A robot maker sells from a catalogue to small machine shops and teaching labs. Its customers load machines and test products beside people, without a fence. They need a 7-axis collaborative robot arm whose elbow can swing aside while the tool stays put. It must feel contact and let a user lead it by hand and teach points from either side of the tool. Its state must be visible from all round, and no lead may hang outside the arm, where it would snag.

The arm stands indoors in workshop dust at 5 to 40 °C and runs two shifts a day. A separate controller feeds it through one lead at the foot. Worn parts are changed at the maker's service bench. A blunt probe comes with it for first exercises.

| Item | Target or limit |
|---|---|
| Yearly volume | 300 |
| Payload | 10 kg, centred up to 100 mm beyond the tool face |
| Reach, vertical axis to wrist bend axis | 1300 mm |
| Mass with probe | at most 50 kg |
| Width, upper arm upright | at most 330 mm, 165 to each side |
| Speed of every axis, loaded | at least 100°/s |
| Travel | rolling axes ±150°; elbow 135° from straight |
| Repeatability | 0.05 mm |
| Push felt at the tool face | 30 N |
| Power failure | load held; stopped within 150 mm from 1 m/s |
| Supply | 48 V, 1440 W |
| Floor plate | four M10 threads and two 8 mm pins on a 270 mm circle |
| Tool face | ISO 9409-1-50-4-M6 |
| Tool supply | 24 V, 1 A, 4-pin M8 |

## Design

**Ten kilograms at full reach**

The worst pose is the arm stretched out level. The load's centre lies 170.5 + 100 = 270.5 mm beyond the wrist's bend axis, J6. With 600 mm from shoulder to elbow and 605.5 from elbow to J6, the payload puts 98.1 N × 1.476 m = 145 N m on the shoulder, J2. I estimate 160 more from the links, so 305 in all. The elbow, J4, takes 98.1 × 0.876 = 86 N m plus about 44, or 130. At two shifts a day these are lasting loads, and the motors must hold them continuously.

**An elbow that folds**

The axes alternate between roll and bend, which lets the elbow swing round a fixed tool. J2 stands 95 mm ahead of J1, so part of the reach comes without lengthening J2's lever: 95 + 600 + 605.5 = 1300.5 mm.

A forearm in line with the elbow axis would be simpler. Folded by 135°, though, the round part of its link, which begins 188 mm out, would come within 188 × sin 45° − 58.5 × cos 45° − 63 = 29 mm of the upper arm, where a hand is easily caught. With the forearm set off by 95 mm this gap grows to about 77 mm.

**A hollow drive in 165 mm**

A housed servomotor with its brake is about 140 mm long at J2's power. Behind a gear seated 27 mm below the seam it would reach 167 mm, past the limit before any cover or lead. It also has no way through for the harness.

I therefore build frameless motors into each joint, around a hollow shaft: gear, motor, brake, encoders and boards, in that order. At J2 the stack takes 27 + 87 mm and the turning leads another 26. That makes 140 mm, inside a shell that reaches 146.

**Gears, motors and brakes**

| Axis | Needed at rest, N m | Lasting, N m | Brake, N m |
|---|---|---|---|
| J1 | no gravity load | 281 | 480 |
| J2 | 305 | 380 | 480 |
| J3 | 130 | 215 | 360 |
| J4 | 130 | 140 | 224 |
| J5, J6 | about 30 | 51 | 60 |
| J7 | none with a centred load | 51 | 60 |

Strain wave gears have no backlash worth counting and include the joint's crossed roller bearing. J2's motor gives 1000 W at 3000 rpm, or 3.18 N m; × 160 × 0.75 efficiency = 382. The size used at J1 lasts only to 281, so J2 needs the next one. In hat form that is 170 mm across and would widen both castings at the shoulder. The cup form is 160 and fits a 169 mm drum, at the price of a 62 mm long gear.

J3 has J1's gear size for its bearing, with a faster 120:1 ratio. A braked stop tilts it by an estimated 310 N m, and J4's size permits 258. Before gear friction is counted, each brake slips no higher than its gear's repeatable peak.

**Feeling a 30 N push**

Motor current is the cheap signal. At 75% efficiency, however, J2's 305 N m may look like 407, an error of 69 N at the load. So every joint has a torque sensor between gear and next link.

It is a 42CrMo4 disc. Eight deep spokes carry the tilt, and thin membranes halfway up them carry torque and strain gauges. At J2, 30 N at the tool face gives 30 × 1.376 = 41 N m, about 29 microstrain by my estimate.

Repeating to 0.05 mm at that radius means 36 microradians. A motor encoder cannot see the gear wind up, so a second one reads the output. Both magnetic rings face one board, 0.4 mm from their chips.

**Shells round a sand core**

The links are wider inside than at their openings. No steel core could be drawn from them, which rules out ordinary die casting, and milling from solid cannot reach the inside. Sand casting in A356-T6 suits 300 a year. Openings, seats and webs are then milled.

Walls are 4 to 6 mm. At the upper arm's waist, taken as a tube of 107 mm mean diameter and 4.5 wall, 310 N m gives 310,000/40,000 = 8 MPa. Casting and stiffness set the wall, not strength.

At bending joints one link holds the drive. The other is screwed to the sensor from inside, through an opening that a PC-ABS cap closes. The caps are injection moulded, since their wells, bosses and 2.5 mm walls come out in one shot. At J3 and J5 no tool gets in behind, so a 7075 flange on the sensor takes twelve radial M5 screws, hidden by a silicone band.

Sleeves, plates and hubs are turned from 6061 bar, and shafts from 42CrMo4. The probe is turned from stainless 303. Gears, motors, brakes, bearings, seals, code rings and connectors are bought.

**One harness through seven joints**

Power, logic and bus run from board to board through cable tubes of 25, 20 and 13 mm bore. Two rubber grips in each joint hold the leads, with a coil between them to take the turn. The power wire is 12 AWG as far as the elbow, where a 10 A fuse guards the thinner wrist leads.

Four buttons on the wrist's flanks and a keypad in its cover serve teaching. Light rings at base and elbow show the state. A board behind the tool face makes 24 V for the M8 port.

**Assembly and service**

Each drive is built and calibrated on the bench, then screwed into its link. The base is closed first. The arm grows outward, each harness length being plugged before its joint or cover closes, and caps and tool come last. Gear, seals, bearings and brake come out by screws, a circlip and a press, without breaking a bond. The exception is the front motor bearing at J5 to J7: it is 32 mm across and sits behind a bonded stator of 31 mm bore. Either the stator's bore must grow or the bearing must shrink.

**Check against the brief**

- Volume: 300 a year suits sand castings and turned bar; the moulds for caps and rubber parts are not costed.
- Payload: not shown yet. J4 has the least margin, 130 of 140 N m, and 44 of the 130 are estimated. The links beyond it must be weighed; above 140, J4 needs a larger drive.
- Reach: met, 1300.5 mm.
- Mass: met, 45.4 kg with probe.
- Width: met, 296 mm at the foot and about 292 at the shoulder.
- Speed: met by calculation, but only with nobody near. At 100°/s the fastest motors run at 2683 rpm, under their rated 3000. Beside people, the 1 m/s cap below holds J2 at full reach to 1/1.476 = 0.68 rad/s, or 39°/s. That is short of the 100 asked, and the maker has yet to say whether it will do.
- Travel: met, at least ±170° in roll and 150° at the elbow in its folding direction (75° the other way). The controller alone keeps these limits; there are no hard stops. At 150° the gap at the elbow is only 38 mm, and a hand needs 100 (ISO 13854). Safety-rated limits must keep every joint from overwinding its leads. One must also end the fold at 135° and keep J4's push near it to what a hand bears, to be tested.
- Repeatability and the 30 N push: to be tested.
- Power failure: J2's brake holds 480 against 305 N m. With an estimated inertia of 51 kg m² it slows the load at (480 − 305)/51 = 3.4 rad/s², so 1 m/s takes 1/(2 × 3.4 × 1.476) = 0.10 m, plus the brake's closing time: to be tested. Unbraked for only 20 ms, the load reaches 1.18 m/s and needs 0.02 + 1.18²/(2 × 3.4 × 1.476) = 0.16 m: missed. The controller needs a buffer, its size to be worked out, that lets the motors brake at once. From 120°/s the load travels almost 1 m, so a safety-rated limit must cap speed near people at 1 m/s, or lower if impact trials ask for it.
- Supply: 48 V is met. The motors total 3440 W, so the controller must share out 1440.
- Floor plate: met, with four 11 mm holes for the M10 screws and two 8 mm pin holes on a 270 mm circle.
- Tool face: met for tools that centre in its 31.5 mm recess. The flange's own screw heads stand 2.5 mm high beside the 63 mm pilot, so a tool that fits round it has 4 of its 6.5 mm. Flush countersunk screws must take their place.
- Tool supply, leading by hand, life at two shifts a day, dust, and heat at 40 °C: to be tested.
- No outside leads, teaching from both sides, visible state: met.
- Bench service: missed at J5 to J7 until their front bearings can come out.

Some places are too thin to pass on estimates. A braked stop tilts J5's bearing by an estimated 120 of 124 N m, which must be worked out again from the weighed parts. If power fails with J1 and J2 both at speed, J4 may see an estimated 260 N m and J5's bearing 165, both past their repeatable ratings. Such an event calls for inspection. With the buffer, the motors' ramp must keep both within them; a trial stop with J1 and J2 moving together must show it. J5's leads twist by an estimated 355° a metre of their rated 360; its travel must end at ±150°, which brings them to about 313°. Small voids may remain in the upper arm root and wrist castings. Both carry the load, so their seats and webs must be X-rayed.

The model that follows has none of these changes yet. I hold back its release for the maker's answer on speed, the buffer, the limits, the flange screws, the J5 to J7 bearings, the weighing and the X-rays.

design.py (build123d, millimetres) builds the pieces and their assembly, and ends with product, the parts list, where each made piece names the folder of its shop programs. Its other words: bodies: what moves as one, the first standing still; joins: how the copies of a body hold; joints: a tree, each at 0 in the pose drawn; couples: gears, screws, belts and cables; cables: drawn only; order: each copy with the way it comes from, and how far; show: about six seconds of the product at work; stands: false if it is held, hung or bolted down; mounted: what a wall, door or bench holds; carries: the load of its use; yearly: how many are made in a year; spec: the ratings, loads, sizes and flows of such a product; drives: what moves each axis; tools: tool points with their payload. Part 1 of 4:

FILE: design.py
"""Seven-axis collaborative robot arm: 10 kg payload, 1300 reach, a torque sensor in every joint."""

from dataclasses import dataclass, replace
from functools import cache
from math import asin, atan2, cos, degrees, hypot, radians, sin, sqrt, tan, tau

from build123d import *


# ------------------------------------------------------------------ axes
SHOULDER_HEIGHT, SHOULDER_OFFSET = 371, 95
UPPER_ARM_LENGTH = 600
ELBOW_OFFSET, FOREARM_LENGTH = 95, 598
WRIST_OFFSET = 55  # from the forearm's line to the J6 seam
FLANGE_FACE = 170.5  # from J6
POSE = {1: -43, 2: 0, 3: 0, 4: 28.5, 5: -5.5, 6: 60, 7: -94}  # from: upper arm upright, forearm level
STRAIGHT_ELBOW = degrees(atan2(ELBOW_OFFSET, FOREARM_LENGTH)) - 90
LIMITS = {1: (-175, 175), 2: (-75, 140), 3: (-180, 180), 4: (STRAIGHT_ELBOW - 75, STRAIGHT_ELBOW + 150),
          5: (-170, 170), 6: (-120, 120), 7: (-175, 175)}  # kept by the controller

# ------------------------------------------------------------------ seams, rings and bands
GAP = 0.8  # between two links
BASE_NECK_D, UPPER_ARM_D, FOREARM_D, WRIST_END_D = 181, 155, 117, 90
SHOULDER_DRUM_D, ELBOW_DRUM_D, WRIST_DRUM_D = 169, 148, 106
J1_SEAM = 142  # above the mounting face
J3_SEAM = 262  # from J2
J5_SEAM = 260  # from J4
J7_SEAM = 133  # from J6
BAND_WIDTH, LIGHT_WIDTH, BASE_TRIM_WIDTH, ELBOW_TRIM_WIDTH = 30, 8, 15, 20

# ------------------------------------------------------------------ fits and standard parts
PLAY = 0.04  # off every pilot's diameter
SEAT_PLAY = 0.08  # off those that go into a casting, or in with a dowel
DOWEL_PLAY = 0.03  # over, in the holes by which a drive's seat and the tool flange slip onto their dowels
PRESS = 0.02  # interference of dowels and bearing rings
STRETCH = 1.025  # of rubber that holds by its own grip
BOND = 0.06  # adhesive gap on a diameter
LEAD = 0.5  # lead-in chamfer
PITCH = {2: 0.4, 2.5: 0.45, 3: 0.5, 4: 0.7, 5: 0.8, 6: 1, 8: 1.25, 10: 1.5}
CLEARANCE = {2: 2.4, 2.5: 2.9, 3: 3.4, 4: 4.5, 5: 5.5, 6: 6.6, 8: 9, 10: 11}
HEAD_D = {2: 3.8, 2.5: 4.5, 3: 5.5, 4: 7, 5: 8.5, 6: 10, 8: 13, 10: 16}  # ISO 4762
KEY = {2: 1.5, 2.5: 2, 3: 2.5, 4: 3, 5: 4, 6: 5, 8: 6, 10: 8}
SUNK_HEAD = 2.24  # ISO 10642, times the thread
BEARING_WIDTH, OIL_SEAL_WIDTH, SHIM = 7, 4, 1
SEAL_REBATE, SEAL_SQUEEZE = 3, 0.4
SEAL_BODY, LIP_FOLD = (3, 1.8), 0.5  # a seam seal's width and height, and how far its lip is bent back
SPOT_STOCK = 1.5  # cast on the back of a web, and spot-faced under its clamp ring
BOARD, BOARD_POST = 1.6, 5
LEAD_HOLE, LEAD_PITCH = 3.2, 4.5  # a bushed hole takes one 14 AWG core or two of 22 AWG
GROOVE_WIDTH, GROOVE_DEPTH = 3, 2.5  # for the gauges' lead, across a torque sensor's hub
BOTTOM = (Align.CENTER, Align.CENTER, Align.MIN)
TOP = (Align.CENTER, Align.CENTER, Align.MAX)


def polar(radius, angle):
    return radius * cos(radians(angle)), radius * sin(radians(angle))


def bolt_circle(diameter, count, start=0):
    return tuple(polar(diameter / 2, start + 360 * k / count) for k in range(count))


@dataclass(frozen=True)
class Holes:
    """Like holes, going down from the height top of a face. kind: "drill", "tap" or "ream"."""
    spots: tuple
    d: float
    top: float
    depth: float
    kind: str = "drill"
    blind: bool = False
    counterbore: tuple = None  # diameter, depth

    @property
    def pilot(self):
        """Diameter and full depth of the drill that goes first."""
        if self.kind == "tap":
            return self.d - PITCH[self.d], self.depth + (3 if self.blind else 4) * PITCH[self.d]
        if self.kind == "ream":
            return round(self.d - 0.2, 1), self.depth + (0.6 if self.blind else 1.5)
        return self.d, self.depth + (0 if self.blind else 0.5)

    def places(self, lift=0):
        return [Pos(x, y, self.top + lift) for x, y in self.spots]


@dataclass(frozen=True)
class RadialHoles:
    """Like holes, going in from a round face toward its axis."""
    outside_d: float
    height: float
    angles: tuple
    d: float
    depth: float
    pitch: float = 0  # of the thread, if they are tapped
    countersink: float = 0

    def places(self, lift=0):
        return [Rot(0, 0, a) * Pos(self.outside_d / 2 + lift, 0, self.height) * Rot(0, 90, 0) for a in self.angles]


def drill(*patterns, face=Plane.XY):
    """Cuts hole patterns into the part that is being built."""
    for holes in patterns:
        if isinstance(holes, RadialHoles):
            with Locations(*(face.location * place for place in holes.places(1))):
                Cylinder(holes.d / 2, holes.depth + 1, align=TOP, mode=Mode.SUBTRACT)
                if holes.countersink:
                    Cone(1, holes.countersink / 2 + 1, holes.countersink / 2, align=TOP, mode=Mode.SUBTRACT)
            continue
        with Locations(*(face.location * place for place in holes.places())):
            pilot_d, pilot_depth = holes.pilot
            Cylinder(holes.d / 2, holes.depth if holes.blind else pilot_depth, align=TOP, mode=Mode.SUBTRACT)
            if holes.blind and holes.kind != "drill":
                Cylinder(pilot_d / 2, pilot_depth, align=TOP, mode=Mode.SUBTRACT)
            if holes.counterbore:
                Cylinder(holes.counterbore[0] / 2, holes.counterbore[1], align=TOP, mode=Mode.SUBTRACT)


def half_section(points, face=Plane.XY):
    """The sketch through (radius, height) points, to be revolved about a face's normal."""
    return Face(Wire.make_polygon([face.from_local_coords((r, 0, z)) for r, z in points]))


def normal_of(face):
    return Axis(face.origin, face.z_dir)


@dataclass(frozen=True)
class Slots:
    """Like slots along a circle, between two heights. sweep: from a slot's middle to the centre of its end."""
    radius: float
    width: float
    angles: tuple
    sweep: float
    low: float
    high: float


def cut_slots(*patterns):
    for slots in patterns:
        with BuildSketch(Plane.XY.offset(slots.low)) as outline:
            for angle in slots.angles:
                SlotArc(Edge.make_three_point_arc(*(polar(slots.radius, angle + k * slots.sweep) for k in (-1, 0, 1))), slots.width)
        extrude(outline.sketch, slots.high - slots.low, (0, 0, 1), mode=Mode.SUBTRACT)


# ------------------------------------------------------------------ joint drives
POLE_PAIR, TRACK_PITCH = 3, 3.6  # what the iC-MU150 reads: a master track of 32 or 64 pole pairs, and a nonius track inside it
CODE_RINGS = {64: (64.5, 50.5), 32: (34, 20)}  # outside and inside, by pole pairs
CODE_RING, READER, READING_GAP = 1.2, 0.9, 0.4  # thickness of a ring, of its chip, and of the air between them
HUB_FLANGE, HUB_PILOT, HUB_COLLAR = 1, 0.8, 3  # of the hubs that carry the code rings
REAR_PLATE = 10
HUB_SLIDE, TUBE_FLAT = 1.5, 0.25  # the output's hub can be set so far each way on the cable tube; the depth of the tube's flats


@dataclass(frozen=True)
class Bearing:
    name: str
    bore: float
    outside_d: float
    width: float

    ball_d = property(lambda s: (s.outside_d - s.bore) / 3)


@dataclass(frozen=True)
class Circlip:
    """DIN 471."""
    groove_d: float
    thickness: float
    band: float
    room_d: float  # that it needs to be opened
    land: float  # of the shaft, beyond the groove


@dataclass(frozen=True)
class Drive:
    """One size of joint drive. z = 0 is the back of the gear; the output lies toward +z, the motor toward -z."""
    size: int
    ratio: int
    watts: int  # the motor's, at 3000 rpm
    idle_rpm: int  # what its winding gives on 48 V without load
    rated: int  # within the gear's permissible average torque and what the motor gives at 75% efficiency
    peak: int  # within the gear's repeatable peak torque
    gear_d: float
    gear_ring: float  # length of the ring by which the gear is screwed down
    gear_length: float
    spline_d: float
    spline_bore: float
    cup_d: float
    bolt: float
    ring_bolt: float
    ring_pcd: float
    spline_pcd: float
    spline_screws: int
    flange: float
    front_wall: float
    sleeve_d: float
    seat_bore: float  # in the link, round the sleeve
    seat_wall: float
    stator_d: float
    stator_bore: float
    stack: float
    winding: float
    bearing: Bearing
    circlip: Circlip
    nose_end: float  # of the rotor shaft
    oil_seal_d: float
    tube_d: float
    tube_bore: float
    tube_bearing: Bearing
    rear_pcd: float
    rear_bolt: float
    brake_d: float
    brake_length: float
    brake_pcd: float
    brake_bolt: float
    brake_torque: float
    lead_radius: float
    sensor_rim: float
    sensor_length: float
    pocket_width: float
    spoke: float
    membrane: float  # the gauged web between two spokes
    hub_d: float
    hub_pcd: float
    hub_bolt: float
    hub_count: int
    spigot_d: float
    web: float  # the wall that is screwed to the hub
    board_d: float
    board_pcd: float
    board_bores: tuple  # sensor board, drive board
    standoff: float
    board_gap: float
    pole_pairs: int
    carrier_d: float
    carrier_tail_d: float
    carrier_floor: float
    pad: float  # between the carrier and the drive board
    grams: tuple  # flexspline, circular spline, wave generator, stator, rotor, brake, brake disc
    cup_body_d: float = 0  # of a cup type gear, ahead of its ring; the others are hat type
    plate_step: float = 0  # by which the rear plate comes down to a smaller drive's carrier

    journal = property(lambda s: s.bearing.bore)
    bearing_d = property(lambda s: s.bearing.outside_d)
    stack_front = property(lambda s: -s.front_wall - 1 - s.winding)
    plate_front = property(lambda s: s.stack_front - s.stack - s.winding - 1)
    sleeve_end = property(lambda s: s.plate_front - 3)
    plate_back = property(lambda s: s.plate_front - REAR_PLATE)
    plate_pcd = property(lambda s: (s.sleeve_d + s.stator_d) / 2)
    brake_front = property(lambda s: s.plate_back + 1)
    brake_back = property(lambda s: s.brake_front - s.brake_length)
    sensor_board = property(lambda s: s.plate_back - s.standoff)
    sensor_top = property(lambda s: s.sensor_board - BOARD)
    drive_board = property(lambda s: s.sensor_top - s.board_gap)
    # The motor's code ring faces the front of the sensor board, the output's its back; each is bonded to a seat.
    reader_radius = property(lambda s: s.pole_pairs * POLE_PAIR / tau - TRACK_PITCH / 2)
    motor_ring_seat = property(lambda s: s.sensor_board + READER + READING_GAP + CODE_RING)
    output_ring_seat = property(lambda s: s.sensor_top - READER - READING_GAP - CODE_RING)
    shaft_end = property(lambda s: s.motor_ring_seat + 0.5)
    tube_bearing_front = property(lambda s: s.output_ring_seat - HUB_FLANGE - HUB_COLLAR - 0.5)
    tube_bearing_back = property(lambda s: s.tube_bearing_front - s.tube_bearing.width)
    floor_back = property(lambda s: s.drive_board + s.pad)
    floor_front = property(lambda s: s.floor_back + s.carrier_floor)
    neck_front = property(lambda s: s.tube_bearing_back - 0.5)
    neck_back = property(lambda s: s.neck_front - GRIP_LENGTH)
    bearing_front = property(lambda s: BEARING_WIDTH - s.front_wall)
    boss_front = property(lambda s: s.bearing_front + 1.5 + OIL_SEAL_WIDTH)
    nose_start = property(lambda s: s.boss_front + 1.5)
    nose_d = property(lambda s: s.journal - 1)
    flats = property(lambda s: s.journal - 2)
    hub_face = property(lambda s: s.gear_length + s.sensor_length)
    tube_front = property(lambda s: s.hub_face - GROOVE_DEPTH - 0.5)
    grip_back = property(lambda s: s.tube_front - 2 - GRIP_LENGTH)
    tube_back = property(lambda s: s.neck_front + HUB_SLIDE)
    tube_seat_d = property(lambda s: s.tube_d - 0.2)
    tube_seat_end = property(lambda s: s.output_ring_seat + HUB_PILOT + HUB_SLIDE)
    tube_flat = property(lambda s: s.tube_seat_d / 2 - TUBE_FLAT)
    tube_length = property(lambda s: round(s.tube_front - s.tube_back, 1))
    circlip_back = property(lambda s: s.nose_end - s.circlip.land - s.circlip.thickness)
    pocket_radius = property(lambda s: s.hub_d / 2 + 0.5 + s.pocket_width / 2)
    # Of the twelve holes in the gear's ring, four hold it to the sleeve and eight go on into the link.
    sleeve_spots = property(lambda s: bolt_circle(s.ring_pcd, 12)[::3])
    link_spots = property(lambda s: tuple(p for k, p in enumerate(bolt_circle(s.ring_pcd, 12)) if k % 3))
    seat_dowel = property(lambda s: bolt_circle(s.ring_pcd, 1, 15))
    hub_spots = property(lambda s: bolt_circle(s.hub_pcd, s.hub_count))
    hub_dowel = property(lambda s: bolt_circle(s.hub_pcd, 1, 180 + 180 / s.hub_count))
    spline_spots = property(lambda s: bolt_circle(s.spline_pcd, s.spline_screws))
    groove_angle = property(lambda s: 1.5 * 360 / s.hub_count)  # between two of the hub's screws
    dowel_length = property(lambda s: 2 * s.bolt + 2)
    clamp_d = property(lambda s: round(s.hub_pcd + 2 * CLEARANCE[s.hub_bolt]))
    clamp = property(lambda s: s.hub_bolt / 2)
    # What stands still of the gear, with its screws' heads: the driven link clears it.
    still_d = property(lambda s: s.cup_body_d or s.gear_d)
    still_front = property(lambda s: s.gear_length - 2 if s.cup_body_d else s.gear_ring + s.ring_bolt)


LARGE = Drive(
    size=32, ratio=160, watts=750, idle_rpm=3800, rated=281, peak=484,
    gear_d=142, gear_ring=27, gear_length=42, spline_d=110, spline_bore=88, cup_d=82, bolt=5, ring_bolt=5, ring_pcd=132, spline_pcd=100,
    spline_screws=16, flange=8.5, front_wall=5, sleeve_d=106, seat_bore=118, seat_wall=11,
    stator_d=94, stator_bore=54, stack=22, winding=5,
    bearing=Bearing("6807", 35, 47, BEARING_WIDTH), circlip=Circlip(32.3, 1.5, 3.8, 46, 2.6), nose_end=39, oil_seal_d=45,
    tube_d=28, tube_bore=25, tube_bearing=Bearing("6706", 30, 37, 4), rear_pcd=100, rear_bolt=3,
    brake_d=75, brake_length=15, brake_pcd=67, brake_bolt=3, brake_torque=3, lead_radius=40,
    sensor_rim=10, sensor_length=16, pocket_width=10, spoke=3, membrane=0.35, hub_d=64, hub_pcd=52, hub_bolt=8, hub_count=8,
    spigot_d=36, web=11, board_d=90, board_pcd=82, board_bores=(30, 30), standoff=22, board_gap=13,
    pole_pairs=64, carrier_d=109, carrier_tail_d=100, carrier_floor=3.5, pad=3.5,
    grams=(1400, 1130, 410, 720, 170, 380, 50))
MEDIUM = Drive(
    size=25, ratio=160, watts=400, idle_rpm=4600, rated=140, peak=229,
    gear_d=110, gear_ring=22, gear_length=34, spline_d=85, spline_bore=68, cup_d=63, bolt=4, ring_bolt=4, ring_pcd=102, spline_pcd=77,
    spline_screws=16, flange=8.5, front_wall=4, sleeve_d=88, seat_bore=92, seat_wall=10,
    stator_d=76, stator_bore=45, stack=18, winding=4,
    bearing=Bearing("6806", 30, 42, BEARING_WIDTH), circlip=Circlip(27.6, 1.5, 3.4, 40, 2.1), nose_end=31, oil_seal_d=40,
    tube_d=22, tube_bore=20, tube_bearing=LARGE.tube_bearing, rear_pcd=82, rear_bolt=3,
    brake_d=62, brake_length=15, brake_pcd=54, brake_bolt=3, brake_torque=1.4, lead_radius=35.5,
    sensor_rim=8, sensor_length=13, pocket_width=7, spoke=2.5, membrane=0.3, hub_d=50, hub_pcd=40, hub_bolt=6, hub_count=8,
    spigot_d=28, web=8, board_d=90, board_pcd=82, board_bores=(30, 30), standoff=22, board_gap=13,
    pole_pairs=64, carrier_d=91, carrier_tail_d=91, carrier_floor=3.5, pad=3.5,
    grams=(640, 490, 180, 370, 95, 280, 35))
SMALL = Drive(
    size=17, ratio=120, watts=180, idle_rpm=5100, rated=51, peak=70,
    gear_d=80, gear_ring=19, gear_length=26.5, spline_d=60, spline_bore=47, cup_d=43, bolt=3, ring_bolt=3, ring_pcd=74, spline_pcd=54,
    spline_screws=8, flange=6.5, front_wall=3, sleeve_d=63, seat_bore=66, seat_wall=8,
    stator_d=52, stator_bore=31, stack=13, winding=3,
    bearing=Bearing("6804", 20, 32, BEARING_WIDTH), circlip=Circlip(17.9, 1.2, 2.5, 28, 1.5), nose_end=23.5, oil_seal_d=28,
    tube_d=15, tube_bore=13, tube_bearing=Bearing("6703", 17, 23, 4), rear_pcd=57.5, rear_bolt=2.5,
    brake_d=42, brake_length=13, brake_pcd=37, brake_bolt=2, brake_torque=0.5, lead_radius=23.5,
    sensor_rim=6, sensor_length=10, pocket_width=5, spoke=2.5, membrane=0.3, hub_d=34, hub_pcd=27, hub_bolt=4, hub_count=6,
    spigot_d=19, web=5, board_d=64, board_pcd=57.5, board_bores=(17, 27), standoff=18, board_gap=7,
    pole_pairs=32, carrier_d=65, carrier_tail_d=65, carrier_floor=2.2, pad=1.8,
    grams=(310, 200, 60, 130, 35, 95, 12))
# J2's gear is a cup type (451 N m average, 647 peak), since a hat type of that size is wider than the shoulder.
HEAVY = replace(
    LARGE, size=40, watts=1000, rated=380, peak=600,
    gear_d=160, gear_ring=17, gear_length=62, cup_d=102, cup_body_d=127, ring_bolt=6, ring_pcd=146,
    sleeve_d=122, seat_bore=130, seat_wall=12, stator_d=110, stator_bore=64, plate_step=2.5,
    grams=(1150, 1700, 650, 990, 250, *LARGE.grams[5:]))
FAST = replace(LARGE, ratio=120, rated=215, peak=360)  # J3 needs this size's bearing, and more speed than torque
GEAR_PIECES = ("Flexspline", "Circular spline", "Wave generator")
HEAVY_PIECES = (*GEAR_PIECES, "Stator", "Rotor", "Drive sleeve", "Rear plate", "Cable tube", "Tube seal")


def sized(piece, d):
    """A piece's name in a drive. J2's and J3's drives share all but their own pieces with J1's."""
    if d is FAST and piece in GEAR_PIECES:
        return f"{piece} {d.size} fast"
    return f"{piece} {LARGE.size if d is HEAVY and piece not in HEAVY_PIECES else d.size}"


@dataclass(frozen=True)
class Mount:
    """How a drive sits in its link: the back of the gear lies sunk below the seam, inside a lip seal."""
    drive: Drive
    sunk: float
    seal_d: float
    speed: int
    thick_web: float = 0  # in place of the drive's web, where a small hub carries a long link

    web = property(lambda s: s.thick_web or s.drive.web)
    hub_depth = property(lambda s: s.drive.hub_face - s.sunk - GAP)  # below the face of the driven link
    ring_depth = property(lambda s: s.drive.still_front + 1.5 - s.sunk - GAP)


# N m with 10 kg at full reach, its centre 100 off the flange: at rest / when J2's brake closes while it lowers the load / permitted.
#   Gears: J2 305 / 425 / 380 lasting, 647 peak; J4 130 / 190 / 140 lasting, 229 peak.
#   Tilt of the crossed roller bearings: J1 350 / 480 / 580; J3 215 / 310 / 580; J4 130 / 190 / 258; J5 80 / 120 / 124.
MOUNTS = {1: Mount(LARGE, 10, 156, 120), 2: Mount(HEAVY, 27, 164, 120),
          3: Mount(FAST, 20, 148, 150), 4: Mount(MEDIUM, 8, 143, 150),
          5: Mount(SMALL, 8, 102, 200, thick_web=9), 6: Mount(SMALL, -2, 102, 200), 7: Mount(SMALL, 24, 86, 225)}
OUTPUT_D = {3: 134, 5: 96}  # output flanges of the two rolls in the arm
RADIAL_SCREWS = {3: (5, 12), 5: (5, 12)}  # thread and count under each band
RADIAL_DEPTH = 21  # below the collar's face
POT_RIM = 12  # the shoulder's wall at the J2 seam


@dataclass(frozen=True, eq=False)
class End:
    """A machined opening of a casting: its face, its bores (diameter, depth) from the mouth inward, its holes,
    and the half section of the metal that is cast round them. spot_d: the spot face on the back of its web."""
    face: Plane
    bores: list
    holes: list
    metal: list
    radial: RadialHoles = None
    spot_d: float = 0

    def bore_section(self):
        points, top = [(0, 0)], 0
        for d, depth in self.bores:
            points += [(d / 2 + LEAD, -top), (d / 2, -top - LEAD), (d / 2, -depth)]
            top = depth
        return half_section(points[:-1] + [(points[-1][0], -top - 1), (0, -top - 1)], self.face)


def hub_holes(mount):
    """In a web that lies on a torque sensor: its screws and its dowel."""
    drive, top = mount.drive, -mount.hub_depth
    return [Holes(drive.hub_spots, CLEARANCE[drive.hub_bolt], top, mount.web),
            Holes(tuple((x, -y) for x, y in drive.hub_dowel), drive.bolt, top, mount.web, "ream")]


def drive_seat(face, joint, outside_d, room_d=None):
    """The end of a link that takes a drive. In a round stretch of room_d a gusset ties it to the wall."""
    mount = MOUNTS[joint]
    drive, r = mount.drive, outside_d / 2
    seat = mount.sunk + drive.flange
    back = seat + drive.seat_wall
    if room_d:
        metal = [(r + 10, 5), (r + 10, -back - (r + 13 - room_d / 2)), (room_d / 2 - 3, -back)]
    else:
        metal = [(r + 2 + min(back / 2, 15), 5), (r + 1, -back)]
    return End(face, [(mount.seal_d, SEAL_REBATE), (drive.gear_d, seat), (drive.seat_bore, back)],
               [Holes(drive.link_spots, drive.ring_bolt, -seat, drive.seat_wall, "tap"),
                Holes(drive.seat_dowel, drive.bolt + DOWEL_PLAY, -seat, drive.seat_wall, "ream")],
               [(0, 5), *metal, (0, -back)])


def output_pot(face, joint, outside_d, wall):
    """The end of a link that reaches over a drive's gear and is screwed to its torque sensor from inside, under a clamp ring."""
    mount = MOUNTS[joint]
    drive, step = mount.drive, mount.ring_depth + wall + 1
    back, r = mount.hub_depth + mount.web + SPOT_STOCK, (drive.spline_d + 3) / 2 + wall
    hood = (drive.still_d + 3) / 2 + wall
    rim = [(outside_d / 2 + 3, -step)]
    if drive.cup_body_d:  # the long ring round a cup type gear is cored out from behind
        rim = [(outside_d / 2 + 3, -POT_RIM - 6), (hood + 3, -POT_RIM), (hood, -POT_RIM - 3), (hood, 3 - step), (hood - 3, -step)]
    return End(face, [(drive.still_d + 3, mount.ring_depth), (drive.spline_d + 3, mount.hub_depth), (drive.spigot_d, back - SPOT_STOCK)],
               hub_holes(mount),
               [(0, 5), (outside_d / 2 + 12, 5), *rim, (r + 3, -step), (r, -step - 3),
                (r, -back + 3), (r - 3, -back), (0, -back)], spot_d=drive.clamp_d + 2)


def output_collar(face, joint, collar_d):
    """The end of a link that takes an output flange and holds it by radial screws under a band."""
    mount, r = MOUNTS[joint], OUTPUT_D[joint] / 2
    thread, count = RADIAL_SCREWS[joint]
    stop = mount.hub_depth + mount.web
    radial = RadialHoles(collar_d, -RADIAL_DEPTH, tuple(360 * (k + 0.5) / count for k in range(count)),
                         CLEARANCE[thread], collar_d / 2 - r + 1, countersink=SUNK_HEAD * thread + 0.8)
    relief = [(mount.drive.still_d + 2, mount.ring_depth)] if mount.drive.still_d > 2 * r else []
    return End(face, [*relief, (2 * r, stop), (2 * r - 8, stop + 5)], [],
               [(0, 5), (r + 20, 5), (r + 20, -stop - 25), (r, -stop - 5), (0, -stop - 5)], radial)


# ------------------------------------------------------------------ the links' skins
@dataclass(frozen=True, eq=False)
class Skin:
    """A link's outside: an elbow that flows from its pitch face to its roll face.
    X runs from the pitch axis to the roll face, Y along the pitch axis into the link, Z across (the mould's pull).
    Each row steers one section: throat x, y; back x, y; half width and lift in z; fullness and egg in %; lean in degrees."""
    drum_d: float
    tube_d: float
    length: float
    rows: tuple
    wall: float
    start: float = 0  # y of the pitch face
    offset: float = 0  # y of the roll axis
    crank: float = 0  # angle of the roll axis out of the XY plane
    straight: float = 18  # the round stretch at the roll face
    collar: tuple = None  # diameter and length under the rings and bands

    @property
    def pitch_face(self):
        return Plane((0, self.start, 0), x_dir=(1, 0, 0), z_dir=(0, -1, 0))

    @property
    def skin_end(self):
        along, up = polar(1, self.crank)
        return Plane((self.length, self.offset, 0), x_dir=(0, 1, 0), z_dir=(along, 0, up))

    @property
    def roll_face(self):
        return self.skin_end.offset(self.collar[1] if self.collar else 0)


SHOULDER_RISE = SHOULDER_HEIGHT - J1_SEAM - LIGHT_WIDTH - BASE_TRIM_WIDTH
ELBOW_RUN = J5_SEAM - BAND_WIDTH - ELBOW_TRIM_WIDTH - LIGHT_WIDTH
SHOULDER = Skin(
    SHOULDER_DRUM_D, BASE_NECK_D, hypot(SHOULDER_OFFSET, SHOULDER_RISE), wall=5.5, start=GAP, straight=14,
    crank=degrees(atan2(SHOULDER_OFFSET, SHOULDER_RISE)), collar=(170, LIGHT_WIDTH + BASE_TRIM_WIDTH),
    rows=((85, 3, -87, 42, 86, 0, -1, 1, -1),
          (86, 6, -87, 79, 88, 0, -1, 1, -2),
          (89, 8, -42, 138, 88, -1, 0, -1, 0),
          (93, 7, 6, 150, 81, -7, 0, -1, 3),
          (98, 0, 78, 141, 76, -14, 0, -1, 6),
          (122, -33, 142, 116, 81, -19, 0, -1, 1),
          (164, -82, 199, 89, 88, -15, 0, -1, -13)))
ARM_ROOT = Skin(
    SHOULDER_DRUM_D, UPPER_ARM_D, J3_SEAM - BAND_WIDTH, wall=5, collar=(149, BAND_WIDTH - GAP),
    rows=((85, 2, -86, 33, 88, 0, 0, 1, 0),
          (86, 4, -95, 104, 88, 0, 0, 2, 0),
          (89, 5, -46, 139, 85, 0, -1, 0, 0),
          (93, 4, 0, 152, 79, 0, -1, -2, 0),
          (98, 0, 74, 127, 75, 0, -1, -4, 0),
          (117, -29, 131, 103, 75, 0, 0, -4, 0),
          (168, -74, 190, 79, 78, 0, 0, -1, 0)))
ARM_TOP = Skin(
    ELBOW_DRUM_D, UPPER_ARM_D, UPPER_ARM_LENGTH - J3_SEAM, wall=4.5,
    rows=((74, 3, -74, 31, 75, 0, 0, 1, 0),
          (75, 6, -79, 78, 75, 0, 1, 3, 0),
          (79, 9, -37, 113, 73, 0, 1, 6, 0),
          (86, 11, 7, 121, 70, 0, 1, 8, 0),
          (107, 7, 63, 111, 65, 0, 1, 8, 0),
          (132, -8, 123, 101, 62, 0, 0, 3, 0),
          (188, -42, 208, 88, 67, 0, 0, -5, 0),
          (265, -75, 261, 79, 76, 0, 0, -5, 0)))
ELBOW = Skin(
    ELBOW_DRUM_D, FOREARM_D, hypot(ELBOW_OFFSET, ELBOW_RUN), wall=4.5, start=GAP, straight=14,
    crank=degrees(atan2(ELBOW_OFFSET, ELBOW_RUN)), collar=(109, J5_SEAM - ELBOW_RUN - GAP),
    rows=((74, 3, -75, 31, 76, -2, 0, -1, -1),
          (75, 6, -63, 84, 78, -2, 1, -3, 2),
          (78, 8, -35, 107, 70, 2, 0, -4, 6),
          (82, 8, -9, 120, 68, -6, 0, -2, 8),
          (89, 1, 69, 115, 66, -18, -1, 1, 6),
          (123, -30, 126, 95, 64, -24, -1, 3, -1),
          (170, -57, 186, 61, 60, -18, 0, 2, -14)))
FOREARM = Skin(
    WRIST_DRUM_D, FOREARM_D, FOREARM_LENGTH - J5_SEAM, wall=4, offset=-WRIST_OFFSET,
    rows=((53, 2, -53, 22, 53, 0, 0, 0, 0),
          (54, 5, -56, 46, 52, 0, 0, 0, 0),
          (57, 7, -30, 77, 50, 0, 0, 0, 0),
          (63, 8, 14, 83, 45, 0, 0, -1, 0),
          (79, 10, 63, 74, 39, 0, 1, -2, 0),
          (116, -14, 140, 49, 38, 0, 1, -1, 0),
          (175, -62, 183, 36, 50, 0, 1, 2, 0),
          (251, -119, 267, 2, 62, 0, 1, 3, 0)))
WRIST = Skin(
    WRIST_DRUM_D, WRIST_END_D, J7_SEAM, wall=4, start=GAP, offset=WRIST_OFFSET, straight=10,
    rows=((53, 2, -57, 20, 57, 0, 0, 2, 0),
          (54, 3, -67, 59, 61, 0, 0, 2, 0),
          (57, 4, -44, 110, 61, 0, 0, 1, 0),
          (62, 5, -5, 120, 58, 0, -1, -2, 0),
          (70, 6, 43, 114, 52, 0, -2, -3, 0),
          (95, 8, 88, 105, 47, 0, -1, -2, 0)))
SECTIONS, SECTION_POINTS = 25, 16


def faired(rows, count):
    """So many rows, evenly along the cubic B-spline that the given rows steer."""
    spans = len(rows) - 3
    knots = [0] * 3 + list(range(spans + 1)) + [spans] * 3
    out = []
    for step in range(count):
        t = spans * step / (count - 1)
        span = min(int(t), spans - 1)
        near = list(rows[span:span + 4])
        for level in (1, 2, 3):
            for j in range(3, level - 1, -1):
                low, high = knots[span + j], knots[span + j + 4 - level]
                near[j] = [a + (b - a) * (t - low) / (high - low) for a, b in zip(near[j - 1], near[j])]
        out.append(near[3])
    return out


def section_points(throat_x, throat_y, back_x, back_y, half_width, lift, fullness, egg, lean):
    throat, back = Vector(throat_x, throat_y, lift), Vector(back_x, back_y, lift)
    across = Vector(sin(radians(lean)), 0, cos(radians(lean)))
    points = []
    for k in range(SECTION_POINTS):
        t = tau * k / SECTION_POINTS
        swell = 1 + fullness / 100 * sin(2 * t) ** 2
        along = swell * cos(t) + egg / 100 * sin(t) ** 2
        points.append((throat + back) / 2 + (throat - back) / 2 * along + across * half_width * swell * sin(t))
    return points


def section_wire(points):
    """A smooth closed curve through the points, in four quarters."""
    count, quarter = len(points), len(points) // 4
    ways = [((points[(k + 1) % count] - points[k - 1]) * 8 - (points[(k + 2) % count] - points[k - 2])) / 12 for k in range(count)]
    return Wire([Edge.make_spline((points * 2)[k:k + quarter + 1], [ways[k], ways[(k + quarter) % count]],
                                  parameters=list(range(quarter + 1)), scale=False) for k in range(0, count, quarter)])


@cache
def lofted(skin, wall=0.0):
    """The link's outer body, or with a wall the room inside it."""
    drum, tube = skin.drum_d / 2, skin.tube_d / 2
    low, high = skin.offset - tube, skin.offset + tube
    before, _, lift = skin.skin_end.offset(-skin.straight).origin
    rows = [(drum, skin.start, -drum, skin.start, drum, 0, 0, 0, 0), *skin.rows,
            (before, low, before, high, tube, lift, 0, 0, -skin.crank),
            (skin.length, low, skin.length, high, tube, 0, 0, 0, -skin.crank)]
    rings = [section_points(*row) for row in faired(rows, SECTIONS)]
    wires = []
    for i, ring in enumerate(rings):
        points = []
        for k, point in enumerate(ring):
            if i in (0, SECTIONS - 1):
                onward = skin.skin_end.z_dir if i else Vector(0, 1, 0)
            else:
                onward = rings[i + 1][k] - rings[i - 1][k]
            outward = onward.cross(ring[(k + 1) % SECTION_POINTS] - ring[k - 1]).normalized()
            points.append(point - outward * wall)
        wires.append(section_wire(points))
    return Solid.make_loft(wires)


# ------------------------------------------------------------------ where the caps are cut from the skins
CAP_WALL, CAP_RIM, CAP_SCREW, CAP_PILOT_D = 2.5, 6, 3, 6
GASKET, GASKET_FITTED = 1.5, 1


@dataclass(frozen=True, eq=False)
class Cap:
    """A cap's joint face crosses the pitch axis at depth, tilted about a line that is turned by clock."""
    skin: Skin
    depth: float
    tilt: float
    clock: float
    middle: float  # of the opening, along the face
    opening_d: float
    screws: tuple
    window: tuple = None  # where a web comes up to the rim, the casting's opening lies so far aside, and has this diameter

    @property
    def face(self):
        flat = Plane(Pos(0, self.depth, 0) * Rot(0, self.clock, 0) * Rot(0, 0, self.tilt) * Rot(-90, 0, 0))
        return Plane(flat.location * Pos(self.middle, 0, 0))

    @property
    def end(self):
        aside, d = self.window or (0, self.opening_d)
        reach = self.skin.drum_d * 0.75 + aside
        return End(Plane(self.face.location * Pos(aside, 0, 0)), [(d, CAP_RIM)],
                   [Holes(tuple((x - aside, y) for x, y in self.screws), CAP_SCREW, 0, CAP_RIM, "tap", counterbore=(CAP_PILOT_D, 1))],
                   [(0, 80), (reach, 80), (reach, -CAP_RIM), (0, -CAP_RIM)])


SHOULDER_CAP = Cap(SHOULDER, 76.5, 20, 0, 10, 132, ((-43, 69), (-43, -69), (89, -34), (103, 48)), window=(31, 110))
ELBOW_CAP = Cap(ELBOW, 80, 22.5, 13, 2, 100, ((-32, 54), (-32, -54), (69, 11)))
WRIST_COVER = Cap(WRIST, 79, 19, 0, 10, 80, ((-32, 46), (-32, -46), (63, 0)))

# ------------------------------------------------------------------ teaching buttons on the wrist
BUTTON_TURN = 19  # from the wrist's flanks toward its cover
BUTTON_FLOOR = 42  # from the J7 axis
BAR_AT, BAR_SIZE = 102, (40, 12)
TAB_AT, TAB_SIZE = 81, (26, 12)
BUTTON_PLAY = 0.3
BUTTON_LEAD_HOLES = {BAR_AT: Holes(((0, 1.5),), LEAD_HOLE, 0, 10), TAB_AT: Holes(((7, -1.5),), LEAD_HOLE, 0, 5)}


def button_floor(side, along):
    """The floor of a button's pocket; its y runs away from the flange."""
    outward = Vector(0, sin(radians(BUTTON_TURN)), side * cos(radians(BUTTON_TURN)))
    return Plane(Vector(along, WRIST_OFFSET, 0) + outward * BUTTON_FLOOR, x_dir=outward.cross(Vector(1, 0, 0)), z_dir=outward)


@cache
def button_outline(along, grow=0.0):
    """The long bar, or the half-round tab behind it."""
    with BuildSketch() as outline:
        if along == BAR_AT:
            SlotOverall(*BAR_SIZE)
        else:
            half, height = TAB_SIZE[0] / 2 + 2, TAB_SIZE[1] / 2
            with BuildLine():
                ThreePointArc((-half, -height), (0, height), (half, -height))
                Line((half, -height), (-half, -height))
            make_face()
            fillet(outline.vertices(), 3)
        if grow:
            offset(amount=grow)
    return outline.face()


# ------------------------------------------------------------------ cast links
@dataclass(frozen=True, eq=False)
class Link:
    skin: Skin
    pitch: End
    roll: End
    cap: Cap = None
    light_lead: tuple = ()  # holes in the roll end

    @property
    def ends(self):
        return [self.pitch, self.roll] + ([self.cap.end] if self.cap else [])


# The LED strips' leads: in the shoulder a cross-drilling passes the J1 gear, in the elbow one hole is enough
LIGHT_LEAD_ANGLE, LIGHT_LEAD_RADIUS, LIGHT_LEAD_AT, LIGHT_LEAD_HOLE = -45, 74.5, 2.7, 4
BASE_LIGHT_LEAD = (RadialHoles(SHOULDER.collar[0], LIGHT_LEAD_AT - LIGHT_WIDTH, (LIGHT_LEAD_ANGLE,), LIGHT_LEAD_HOLE - 0.5, 10),
                   Holes((polar(LIGHT_LEAD_RADIUS, LIGHT_LEAD_ANGLE),), LIGHT_LEAD_HOLE, -SEAL_REBATE, 27.5))
ELBOW_LIGHT_LEAD = (RadialHoles(ELBOW.collar[0], LIGHT_LEAD_AT - ELBOW.collar[1], (LIGHT_LEAD_ANGLE,), LEAD_HOLE, 8),)
SHOULDER_LINK = Link(SHOULDER, output_pot(SHOULDER.pitch_face, 2, SHOULDER_DRUM_D, SHOULDER.wall),
                     drive_seat(SHOULDER.roll_face, 1, BASE_NECK_D, BASE_NECK_D - 16), SHOULDER_CAP, BASE_LIGHT_LEAD)
ARM_ROOT_LINK = Link(ARM_ROOT, drive_seat(ARM_ROOT.pitch_face, 2, SHOULDER_DRUM_D),
                     output_collar(ARM_ROOT.roll_face, 3, ARM_ROOT.collar[0]))
ARM_TOP_LINK = Link(ARM_TOP, drive_seat(ARM_TOP.pitch_face, 4, ELBOW_DRUM_D),
                    drive_seat(ARM_TOP.roll_face, 3, UPPER_ARM_D, UPPER_ARM_D - 10))
ELBOW_LINK = Link(ELBOW, output_pot(ELBOW.pitch_face, 4, ELBOW_DRUM_D, ELBOW.wall),
                  output_collar(ELBOW.roll_face, 5, ELBOW.collar[0]), ELBOW_CAP, ELBOW_LIGHT_LEAD)
FOREARM_LINK = Link(FOREARM, drive_seat(FOREARM.pitch_face, 6, WRIST_DRUM_D),
                    drive_seat(FOREARM.roll_face, 5, FOREARM_D, FOREARM_D - 8))
WRIST_LINK = Link(WRIST, output_pot(WRIST.pitch_face, 6, WRIST_DRUM_D + 4, WRIST.wall),
                  drive_seat(WRIST.roll_face, 7, WRIST_END_D, WRIST_END_D - 4), WRIST_COVER)
MARK_D, MARK_LENGTH = 2, 2.5
# Notches in the rims, by angle; those at a seam meet when its joint is at zero.
ZERO_MARKS = {SHOULDER_LINK.pitch: SHOULDER.crank - 90, ARM_ROOT_LINK.pitch: -90, ARM_TOP_LINK.pitch: -90, ELBOW_LINK.pitch: ELBOW.crank - 180,
              FOREARM_LINK.pitch: -90, WRIST_LINK.pitch: -90, WRIST_LINK.roll: -90}
J7_BOARD_ROOM = 43.5  # from J6: here the wrist's core makes way for the J7 boards


def plug(face, diameter, low, high):
    """A round body on a face's normal, between two heights."""
    return Solid.make_cylinder(diameter / 2, high - low, face.offset(low))


def spot_face(end):
    """The seat of a clamp ring, and the way to it."""
    back = end.bores[-1][1]
    return plug(end.face, end.spot_d, -back - 30, -back)


def zero_mark(end, outside_d):
    return Holes((polar(outside_d / 2, ZERO_MARKS[end]),), MARK_D, 0, MARK_LENGTH, blind=True)


@cache
def link_room(link):
    """What the sand core leaves hollow."""
    skin = link.skin
    with BuildPart() as room:
        add(lofted(skin, skin.wall))
        for end in link.ends:
            revolve(half_section(end.metal, end.face), normal_of(end.face), mode=Mode.SUBTRACT)
        if link is ELBOW_LINK:  # the long collar is cored as far as the output flange's stop
            r, stop = OUTPUT_D[5] / 2, skin.collar[1] - link.roll.bores[-1][1]
            revolve(half_section([(0, 5), (r + 20, 5), (r + 20, -23), (r + 1, -4), (0, -4)], skin.skin_end),
                    normal_of(skin.skin_end), mode=Mode.SUBTRACT)
            add(plug(skin.skin_end, 2 * r, -5, stop))
        if link is WRIST_LINK:
            add(plug(skin.roll_face, SMALL.seat_bore + 2, J7_BOARD_ROOM - J7_SEAM, -link.roll.bores[-1][1] - 5))
            for side in (1, -1):  # pads under the buttons
                with Locations(button_floor(side, TAB_AT + 5).offset(-4)):
                    Box(60, 30, 20, align=BOTTOM, mode=Mode.SUBTRACT)
    return room.part.solids().sort_by(SortBy.VOLUME)[-1]


@cache
def cast_link(link):
    skin = link.skin
    with BuildPart() as casting:
        add(lofted(skin))
        if skin.collar:
            add(plug(skin.skin_end, skin.collar[0], -1, skin.collar[1]))
        if link.cap:
            add(plug(link.cap.face, 1.6 * skin.drum_d, 0, 100), mode=Mode.SUBTRACT)
        add(link_room(link), mode=Mode.SUBTRACT)
        for end in link.ends:
            revolve(end.bore_section(), normal_of(end.face), mode=Mode.SUBTRACT)
            drill(*end.holes, *([end.radial] if end.radial else []), face=end.face)
        if link.pitch.spot_d:
            add(spot_face(link.pitch), mode=Mode.SUBTRACT)
        drill(*link.light_lead, face=link.roll.face)
        for end, outside_d in ((link.pitch, skin.drum_d), (link.roll, skin.tube_d)):
            if end in ZERO_MARKS:
                drill(zero_mark(end, outside_d), face=end.face)
        if link is WRIST_LINK:
            for side in (1, -1):
                for along in (BAR_AT, TAB_AT):
                    floor = button_floor(side, along)
                    extrude(floor * button_outline(along, BUTTON_PLAY), 15, floor.z_dir, mode=Mode.SUBTRACT)
                    drill(BUTTON_LEAD_HOLES[along], face=floor)
    return casting.part


def make_shoulder():
    return cast_link(SHOULDER_LINK)


def make_upper_arm_root():
    return cast_link(ARM_ROOT_LINK)


def make_upper_arm_top():
    return cast_link(ARM_TOP_LINK)


def make_elbow_link():
    return cast_link(ELBOW_LINK)


def make_forearm():
    return cast_link(FOREARM_LINK)


def make_wrist_housing():
    return cast_link(WRIST_LINK)


# ------------------------------------------------------------------ base
FOOT_D, FOOT_HEIGHT, FOOT_EDGE, FLOOR_PCD = 296, 20, 3, 270
BASE_TOP = J1_SEAM - GAP
BASE_FLARE = ((BASE_NECK_D / 2, BASE_TOP), (97, 86), (114, 30))  # radius and height
BASE_BLEND = 126  # the flare runs into the foot at this radius
BASE_WALL = 6
NOTCH_WIDTH, SOCKET_FACE = 92, 108  # the notch for the lead, and its back from the axis
SOCKET_BOSS, SOCKET_STOCK = (66, 63), 4  # width and height, and what is milled off its face
SOCKET_HEIGHT, SOCKET_WINDOW, SOCKET_PAD = 38, (40, 32, 6.5), 11
COVER_D, COVER_SHEET, COVER_RECESS, COVER_LEDGE, LEDGE_TOP = 204, 5, 9, 10, 15
BASE_END = output_pot(Plane.XY.offset(BASE_TOP), 1, BASE_NECK_D, BASE_WALL)
SOCKET_PLANE = Plane((-SOCKET_FACE, 0, SOCKET_HEIGHT), x_dir=(0, -1, 0), z_dir=(-1, 0, 0))
UNDERSIDE = Plane((0, 0, 0), x_dir=(1, 0, 0), z_dir=(0, 0, -1))
FLOOR_HOLES = Holes(bolt_circle(FLOOR_PCD, 4, 45), CLEARANCE[10], FOOT_HEIGHT, FOOT_HEIGHT, counterbore=(17.5, 10.5))
FLOOR_DOWELS = Holes(bolt_circle(FLOOR_PCD, 2, 90), 8, 0, 10, "ream", blind=True)  # for two pins in the floor plate
COVER_HOLES = Holes(bolt_circle(COVER_D - COVER_LEDGE, 4, 45), 3, -COVER_RECESS, LEDGE_TOP - COVER_RECESS, "tap")
SOCKET_HOLES = Holes(tuple((x, y) for x in (-24, 24) for y in (-17, 17)), 3, 0, 6, "tap", blind=True)


@cache
def base_body():
    """The base's outside as it is cast."""
    neck, waist, hem = BASE_FLARE
    rim, (width, height) = FOOT_D / 2, SOCKET_BOSS
    with BuildPart() as boss:
        with BuildSketch(Plane((-SOCKET_FACE - SOCKET_STOCK, 0, 1))):
            Rectangle(30, width, align=(Align.MIN, Align.CENTER))
        extrude(amount=height - 1, taper=1.5)
        fillet(boss.edges().group_by(Axis.Z)[-1].filter_by(Axis.X), 6)
    with BuildPart() as body:
        with BuildSketch(Plane.XZ) as outline:
            with BuildLine():
                flare = ThreePointArc(neck, waist, hem)
                TangentArc(hem, (BASE_BLEND, FOOT_HEIGHT), tangent=flare % 1)
                Polyline((BASE_BLEND, FOOT_HEIGHT), (rim - 0.5, FOOT_HEIGHT), (rim, 0), (0, 0), (0, BASE_TOP), neck)
            make_face()
            fillet(outline.vertices().sort_by(Axis.X)[-2], FOOT_EDGE)
        revolve(axis=Axis.Z)
        add(boss.part)
    return body.part


@cache
def base_room():
    """What the sand core leaves hollow: a ledge stays for the cover, and a pad behind the socket."""
    neck, waist, hem = ((r - BASE_WALL, z) for r, z in BASE_FLARE)
    opening = COVER_D / 2 - COVER_LEDGE
    with BuildPart() as room:
        with BuildSketch(Plane.XZ):
            with BuildLine():
                ThreePointArc(neck, waist, hem)
                Polyline(hem, (hem[0], LEDGE_TOP + 4), (hem[0] - 4, LEDGE_TOP), (opening, LEDGE_TOP), (opening, -10), (0, -10), (0, BASE_TOP), neck)
            make_face()
        revolve(axis=Axis.Z)
        revolve(half_section(BASE_END.metal, BASE_END.face), Axis.Z, mode=Mode.SUBTRACT)
        with Locations(SOCKET_PLANE.offset(-SOCKET_PAD)):
            Box(FOOT_D, FOOT_D, 30, align=BOTTOM, mode=Mode.SUBTRACT)
    return room.part


def make_base():
    with BuildPart() as base:
        add(base_body())
        add(base_room(), mode=Mode.SUBTRACT)
        revolve(BASE_END.bore_section(), Axis.Z, mode=Mode.SUBTRACT)
        add(spot_face(BASE_END), mode=Mode.SUBTRACT)
        Cylinder(COVER_D / 2 + 0.5, COVER_RECESS, align=BOTTOM, mode=Mode.SUBTRACT)
        with BuildSketch(SOCKET_PLANE):
            Rectangle(NOTCH_WIDTH, 2 * BASE_TOP)
        extrude(amount=FOOT_D / 4, mode=Mode.SUBTRACT)
        with BuildSketch(SOCKET_PLANE):
            RectangleRounded(*SOCKET_WINDOW)
        extrude(amount=-SOCKET_PAD - 4, mode=Mode.SUBTRACT)
        drill(FLOOR_HOLES)
        drill(*BASE_END.holes, face=BASE_END.face)
        drill(COVER_HOLES, FLOOR_DOWELS, face=UNDERSIDE)
        drill(SOCKET_HOLES, face=SOCKET_PLANE)
    return base.part


# ------------------------------------------------------------------ turned pieces
@dataclass(frozen=True, eq=False)
class Turned:
    """A piece on the lathe. outside and inside: (diameter, height at which it ends), upward from bottom."""
    bottom: float
    outside: list
    inside: list
    edge: float = 0.3
    rim: float = 0  # a larger chamfer round the top

    top = property(lambda s: s.outside[-1][1])

    def contour(self, steps, way):
        """(radius, height) along the outside (way 1) or the bore (way -1), every outer corner chamfered."""
        points, z = [], self.bottom
        for k, (d, end) in enumerate(steps):
            r, cut = d / 2, []
            for other in (k - 1, k + 1):
                rise = way * (d - steps[other][0]) / 2 if 0 <= other < len(steps) else self.edge
                cut.append(min(max(rise, 0), self.edge))
            if self.rim and way > 0 and end == self.top:
                cut[1] = self.rim
            points += [(r - way * cut[0], z), (r, z + cut[0])] if cut[0] else [(r, z)]
            points += [(r, end - cut[1]), (r - way * cut[1], end)] if cut[1] else [(r, end)]
            z = end
        return points

    def section(self):
        bore = self.contour(self.inside, -1) if self.inside else [(0, self.bottom), (0, self.top)]
        return half_section(self.contour(self.outside, 1) + bore[::-1])


def flipped(spots):
    """The same spots, as they lie when the piece is turned over about X."""
    return tuple((x, -y) for x, y in spots)


def ring(outside_d, inside_d, low, high):
    return half_section([(inside_d / 2, low), (outside_d / 2, low), (outside_d / 2, high), (inside_d / 2, high)])


# ------------------------------------------------------------------ the pieces of a drive
GEAR_PILOT = 1.5  # length of the pilots on both sides of the gear
SPIGOT_LENGTH = 3
SPOKES, GAUGE_ANGLES = 8, (0, 90, 180, 270)
SPACER_THREAD = 5
CIRCLIP_PLAY = 0.1
SET_SCREW, SHORT_SET_SCREW = (2, 5), (2, 3)

LEG_ANGLE, CARRIER_LIP, CARRIER_WALL, CARRIER_TAIL = 30, 2, 1.5, 10
CARRIER_SCREW, CARRIER_FOOT = 20, 14  # its screws' length, and what lies under their heads
WINDOW_WIDTH, WINDOW_SWEEP = 20, 30


def sleeve_shape(d):
    return Turned(d.sleeve_end,
                  [(d.sleeve_d, -d.flange), (d.gear_d - SEAT_PLAY, 0), (d.spline_d - PLAY, GEAR_PILOT), (d.bearing_d + 6, d.boss_front)],
                  [(d.stator_d, d.stack_front), (d.stator_d - 2, -d.front_wall), (d.bearing_d - PRESS, d.bearing_front),
                   (d.journal + 6, d.boss_front - OIL_SEAL_WIDTH), (d.oil_seal_d, d.boss_front)])


def sleeve_holes(d):
    """From the front, and from the rear."""
    return ([Holes(d.link_spots, CLEARANCE[d.ring_bolt], 0, d.flange), Holes(d.sleeve_spots, d.ring_bolt, 0, d.flange, "tap"),
             Holes(d.seat_dowel, d.bolt - PRESS, 0, d.flange, "ream")],
            [Holes(flipped(plate_spots(d)), d.rear_bolt, -d.sleeve_end, 7, "tap", blind=True)])


def make_drive_sleeve(d):
    front, rear = sleeve_holes(d)
    with BuildPart() as sleeve:
        revolve(sleeve_shape(d).section(), Axis.Z)
        drill(*front)
        drill(*rear, face=UNDERSIDE)
    return sleeve.part


def rear_plate_shape(d):
    step = [(LARGE.sleeve_d - PLAY, d.plate_back + d.plate_step)] if d.plate_step else []
    return Turned(d.plate_back, [*step, (d.sleeve_d - PLAY, d.sleeve_end), (d.stator_d - PLAY, d.plate_front)],
                  [(d.brake_d, d.brake_front), (d.bearing_d - 5, d.plate_front - BEARING_WIDTH - SHIM), (d.bearing_d, d.plate_front)])


def plate_spots(d):
    return bolt_circle(d.plate_pcd, 3, 90)


def board_spots(d):
    return bolt_circle(d.board_pcd, 3, 60)


def brake_spots(d):
    return bolt_circle(d.brake_pcd, 3, 30)


def leg_spots(d):
    return bolt_circle(d.rear_pcd, 3, LEG_ANGLE)


def lead_spots(d):
    """Where the thermistor's lead and the three phases leave the motor."""
    return tuple((sqrt(d.lead_radius ** 2 - (k * LEAD_PITCH) ** 2), k * LEAD_PITCH) for k in (-2, -1, 0, 1))


def rear_plate_holes(d):
    """All from the rear: its own screws, the carrier, the standoffs, the brake, the motor's leads."""
    top, rim, whole = -d.plate_back, d.sleeve_end - d.plate_back, d.plate_front - d.plate_back
    return [Holes(flipped(plate_spots(d)), CLEARANCE[d.rear_bolt], top - d.plate_step, whole - d.plate_step),
            Holes(flipped(leg_spots(d)), d.rear_bolt, top, rim if d.rear_pcd > d.stator_d else whole, "tap"),
            Holes(flipped(board_spots(d)), d.rear_bolt, top, rim if d.board_pcd > d.stator_d else whole, "tap"),
            Holes(flipped(brake_spots(d)), d.brake_bolt, -d.brake_front, d.plate_front - d.brake_front, "tap"),
            Holes(flipped(lead_spots(d)), LEAD_HOLE, top, whole)]


def make_rear_plate(d):
    with BuildPart() as plate:
        revolve(rear_plate_shape(d).section(), Axis.Z)
        drill(*rear_plate_holes(d), face=UNDERSIDE)
    return plate.part


def tail_start(d):
    return d.brake_front - 0.5


def shaft_shape(d):
    """From the rear: tail for brake disc and encoder, bearing, rotor, collar, bearing and seal track, nose."""
    return Turned(d.shaft_end,
                  [(d.nose_d - PLAY, tail_start(d)), (d.journal + PRESS / 2, d.plate_front), (d.journal + 2 - PLAY, d.stack_front),
                   (d.journal + 3.6, -d.front_wall), (d.journal + PRESS / 2, d.nose_start), (d.nose_d - PLAY, d.nose_end)],
                  [(d.tube_d + 1, d.nose_end)], edge=0.2)


def shaft_flats(d):
    """From and to, for the pairs of flats that drive the wave generator and the brake disc."""
    return (d.nose_start, d.nose_end), (d.shaft_end, tail_start(d))


def make_rotor_shaft(d):
    with BuildPart() as shaft:
        revolve(shaft_shape(d).section(), Axis.Z)
        revolve(ring(d.journal, d.circlip.groove_d, d.circlip_back - CIRCLIP_PLAY, d.nose_end - d.circlip.land), Axis.Z, mode=Mode.SUBTRACT)
        for low, high in shaft_flats(d):
            with Locations((0, 0, low)), GridLocations(0, d.flats - PLAY + 4, 1, 2):
                Box(d.journal, 4, high - low, align=BOTTOM, mode=Mode.SUBTRACT)
    return shaft.part


def sensor_shape(d):
    return Turned(d.gear_length - GEAR_PILOT,
                  [(d.spline_bore - PLAY, d.gear_length), (d.spline_d - 0.5, d.gear_length + d.sensor_rim), (d.hub_d, d.hub_face),
                   (d.spigot_d - SEAT_PLAY, d.hub_face + SPIGOT_LENGTH)],
                  [(d.tube_d + BOND, d.tube_front), (d.tube_bore, d.hub_face + SPIGOT_LENGTH)])


def sensor_holes(d):
    through = d.sensor_length + GEAR_PILOT
    return [Holes(d.spline_spots, CLEARANCE[d.bolt], d.gear_length + d.sensor_rim, d.sensor_rim),
            Holes(d.hub_spots, d.hub_bolt, d.hub_face, through, "tap"), Holes(d.hub_dowel, d.bolt - PRESS, d.hub_face, through, "ream")]


def sensor_pockets(d):
    """From the front and from the back: the membranes stay halfway up the spokes, where the link's tilt strains them least."""
    back, front = d.gear_length - GEAR_PILOT, d.gear_length + d.sensor_rim
    sweep = 180 / SPOKES - degrees(asin((d.spoke + d.pocket_width) / 2 / d.pocket_radius))
    return [Slots(d.pocket_radius, d.pocket_width, tuple(range(0, 360, 360 // SPOKES)), sweep, low, high)
            for low, high in (((back + front + d.membrane) / 2, front), (back, (back + front - d.membrane) / 2))]


def pocket_floor(d):
    return sensor_pockets(d)[0].low


def make_torque_sensor(d):
    """Deep spokes carry the link's tilt: 185 MPa at most with the full load at rest, 255 in a braked stop, against a fatigue limit of 340.
    The membranes between them take the torque in shear and keep the grease in: 130 to 265 microstrain at the rated torques.
    The tilt's share cancels between opposite gauges."""
    with BuildPart() as sensor:
        revolve(sensor_shape(d).section(), Axis.Z)
        cut_slots(*sensor_pockets(d))
        with Locations(Rot(0, 0, d.groove_angle) * Pos(0, 0, d.hub_face - GROOVE_DEPTH)):
            Box(d.pocket_radius, GROOVE_WIDTH, GROOVE_DEPTH + SPIGOT_LENGTH, align=(Align.MIN, Align.CENTER, Align.MIN), mode=Mode.SUBTRACT)
        drill(*sensor_holes(d))
    return sensor.part


def make_ring(outside_d, inside_d, length, low=0):
    with BuildPart() as part:
        revolve(ring(outside_d, inside_d, low, low + length), Axis.Z)
    return part.part


def make_cable_tube(d):
    """Turns with the output and shields the harness from the rotor shaft; the output encoder's hub slides on its rear end."""
    with BuildPart() as tube:
        revolve(ring(d.tube_d, d.tube_bore, d.tube_seat_end, d.tube_front), Axis.Z)
        revolve(ring(d.tube_seat_d - PLAY, d.tube_bore, d.tube_back, d.tube_seat_end), Axis.Z)
        with Locations(*(Rot(0, 0, angle) * Pos(d.tube_flat + 1, 0, d.tube_back) for angle in hub_set_screws(d).angles)):
            Box(2, d.tube_d, d.output_ring_seat - d.tube_back, align=BOTTOM, mode=Mode.SUBTRACT)
    return tube.part


def ring_seat(d):
    """The diameters of a hub's pilot and flange."""
    outside, inside = CODE_RINGS[d.pole_pairs]
    return inside - BOND, (outside + inside) / 2 + 1


def hub_set_screws(d):
    collar_d, (thread, _) = d.tube_bearing.outside_d - 1, SHORT_SET_SCREW
    return RadialHoles(collar_d, d.output_ring_seat - HUB_FLANGE - HUB_COLLAR / 2, (0, 90), thread, (collar_d - d.tube_bore) / 2, PITCH[thread])


def output_hub_shape(d):
    pilot, flange = ring_seat(d)
    top, seat, collar_end = d.output_ring_seat + HUB_PILOT, d.tube_bearing.bore, d.output_ring_seat - HUB_FLANGE
    return Turned(d.tube_bearing_back,
                  [(seat + PRESS / 2, d.tube_bearing_front), (seat + 1.6, collar_end - HUB_COLLAR), (hub_set_screws(d).outside_d, collar_end),
                   (flange, d.output_ring_seat), (pilot, top)], [(d.tube_seat_d, top)], edge=0.2)


def make_output_encoder_hub(d):
    """It is slid along the cable tube until its code ring lies on a feeler gauge over the reading chip, so no length's tolerance
    gets into the gap. Two set screws on the tube's flats then lock and clock it; its bearing floats in the carrier."""
    with BuildPart() as hub:
        revolve(output_hub_shape(d).section(), Axis.Z)
        drill(hub_set_screws(d))
    return hub.part


def set_screw_hole(d):
    thread, length = SET_SCREW
    return RadialHoles(d.flats + 2 * length, d.brake_back - 2, (90,), thread, length, PITCH[thread])


def motor_hub_shape(d):
    pilot, flange = ring_seat(d)
    top, collar = d.brake_back - 0.5, set_screw_hole(d).outside_d
    brim = [(flange, d.motor_ring_seat + HUB_FLANGE)] if flange > collar else []
    return Turned(d.motor_ring_seat - HUB_PILOT, [(pilot, d.motor_ring_seat), *brim, (collar, top)],
                  [(d.tube_d + 1, d.shaft_end), (d.nose_d, top)], edge=0.2)


def make_motor_encoder_hub(d):
    """It stops on the end of the rotor shaft, and its set screw bears on a flat."""
    with BuildPart() as hub:
        revolve(motor_hub_shape(d).section(), Axis.Z)
        drill(set_screw_hole(d))
    return hub.part


def carrier_shape(d):
    """From the rear: neck for the harness grip, bearing boss, floor, wall, and a lip that goes over the rear plate."""
    top, seat, ring_room = d.plate_back + CARRIER_LIP, d.tube_bearing.outside_d, d.output_ring_seat - HUB_FLANGE - 1
    tail = [(d.carrier_tail_d, d.floor_back + CARRIER_TAIL)] if d.carrier_tail_d < d.carrier_d else []
    bore = [(seat, ring_room), (CODE_RINGS[d.pole_pairs][0] + 1, d.floor_front)] if ring_room < d.floor_front else [(seat, d.floor_front)]
    return Turned(d.neck_back,
                  [(d.tube_bore + 2 * CARRIER_WALL, d.neck_front - 1), (seat + 2 * CARRIER_WALL, d.floor_back), *tail, (d.carrier_d, top)],
                  [(d.tube_bore, d.neck_front), *bore, (2 * d.rear_pcd - d.carrier_d, d.plate_back), (d.sleeve_d, top)])


def carrier_windows(d):
    """Three windows leave three legs. Two go on through the floor, for the header and the leads; the bridge lies over the third."""
    angles = tuple(LEG_ANGLE + 120 * k - 60 for k in range(3))
    return (Slots(d.rear_pcd / 2, WINDOW_WIDTH, angles, WINDOW_SWEEP, d.floor_front, d.plate_back + CARRIER_LIP),
            Slots(d.board_pcd / 2, WINDOW_WIDTH, angles[:2], WINDOW_SWEEP, d.floor_back, d.floor_front))


def carrier_holes(d):
    """From the rear: its screws, deep in the legs, and the way for the spacer that has no window."""
    leg = d.plate_back - d.floor_back
    return [Holes(flipped(leg_spots(d)), CLEARANCE[d.rear_bolt], -d.floor_back, leg, counterbore=(2 * d.rear_bolt, leg - CARRIER_FOOT)),
            Holes(board_spots(d)[1:2], HEAD_D[d.rear_bolt] + 1.5, -d.floor_back, d.carrier_floor)]


def make_bearing_carrier(d):
    """Holds the cable tube's rear bearing and the fixed harness grip, and leads the bridge's heat to the rear plate."""
    with BuildPart() as carrier:
        revolve(carrier_shape(d).section(), Axis.Z)
        cut_slots(*carrier_windows(d))
        drill(*carrier_holes(d), face=UNDERSIDE)
    return carrier.part


def output_flange_shape(joint):
    """z = 0 is the face of the collar that it goes into."""
    mount, (thread, _) = MOUNTS[joint], RADIAL_SCREWS[joint]
    return Turned(-mount.hub_depth - mount.web, [(OUTPUT_D[joint] - SEAT_PLAY, -mount.ring_depth)],
                  [(mount.drive.spigot_d, -mount.hub_depth), (OUTPUT_D[joint] - 4 * thread, -mount.ring_depth)], LEAD)


def output_flange_threads(joint):
    thread, count = RADIAL_SCREWS[joint]
    return RadialHoles(OUTPUT_D[joint], -RADIAL_DEPTH, tuple(360 * (k + 0.5) / count for k in range(count)), thread, 2 * thread + 1, PITCH[thread])


def make_output_flange(joint):
    mount = MOUNTS[joint]
    with BuildPart() as flange:
        revolve(output_flange_shape(joint).section(), Axis.Z)
        drill(*hub_holes(mount), output_flange_threads(joint))
    return flange.part
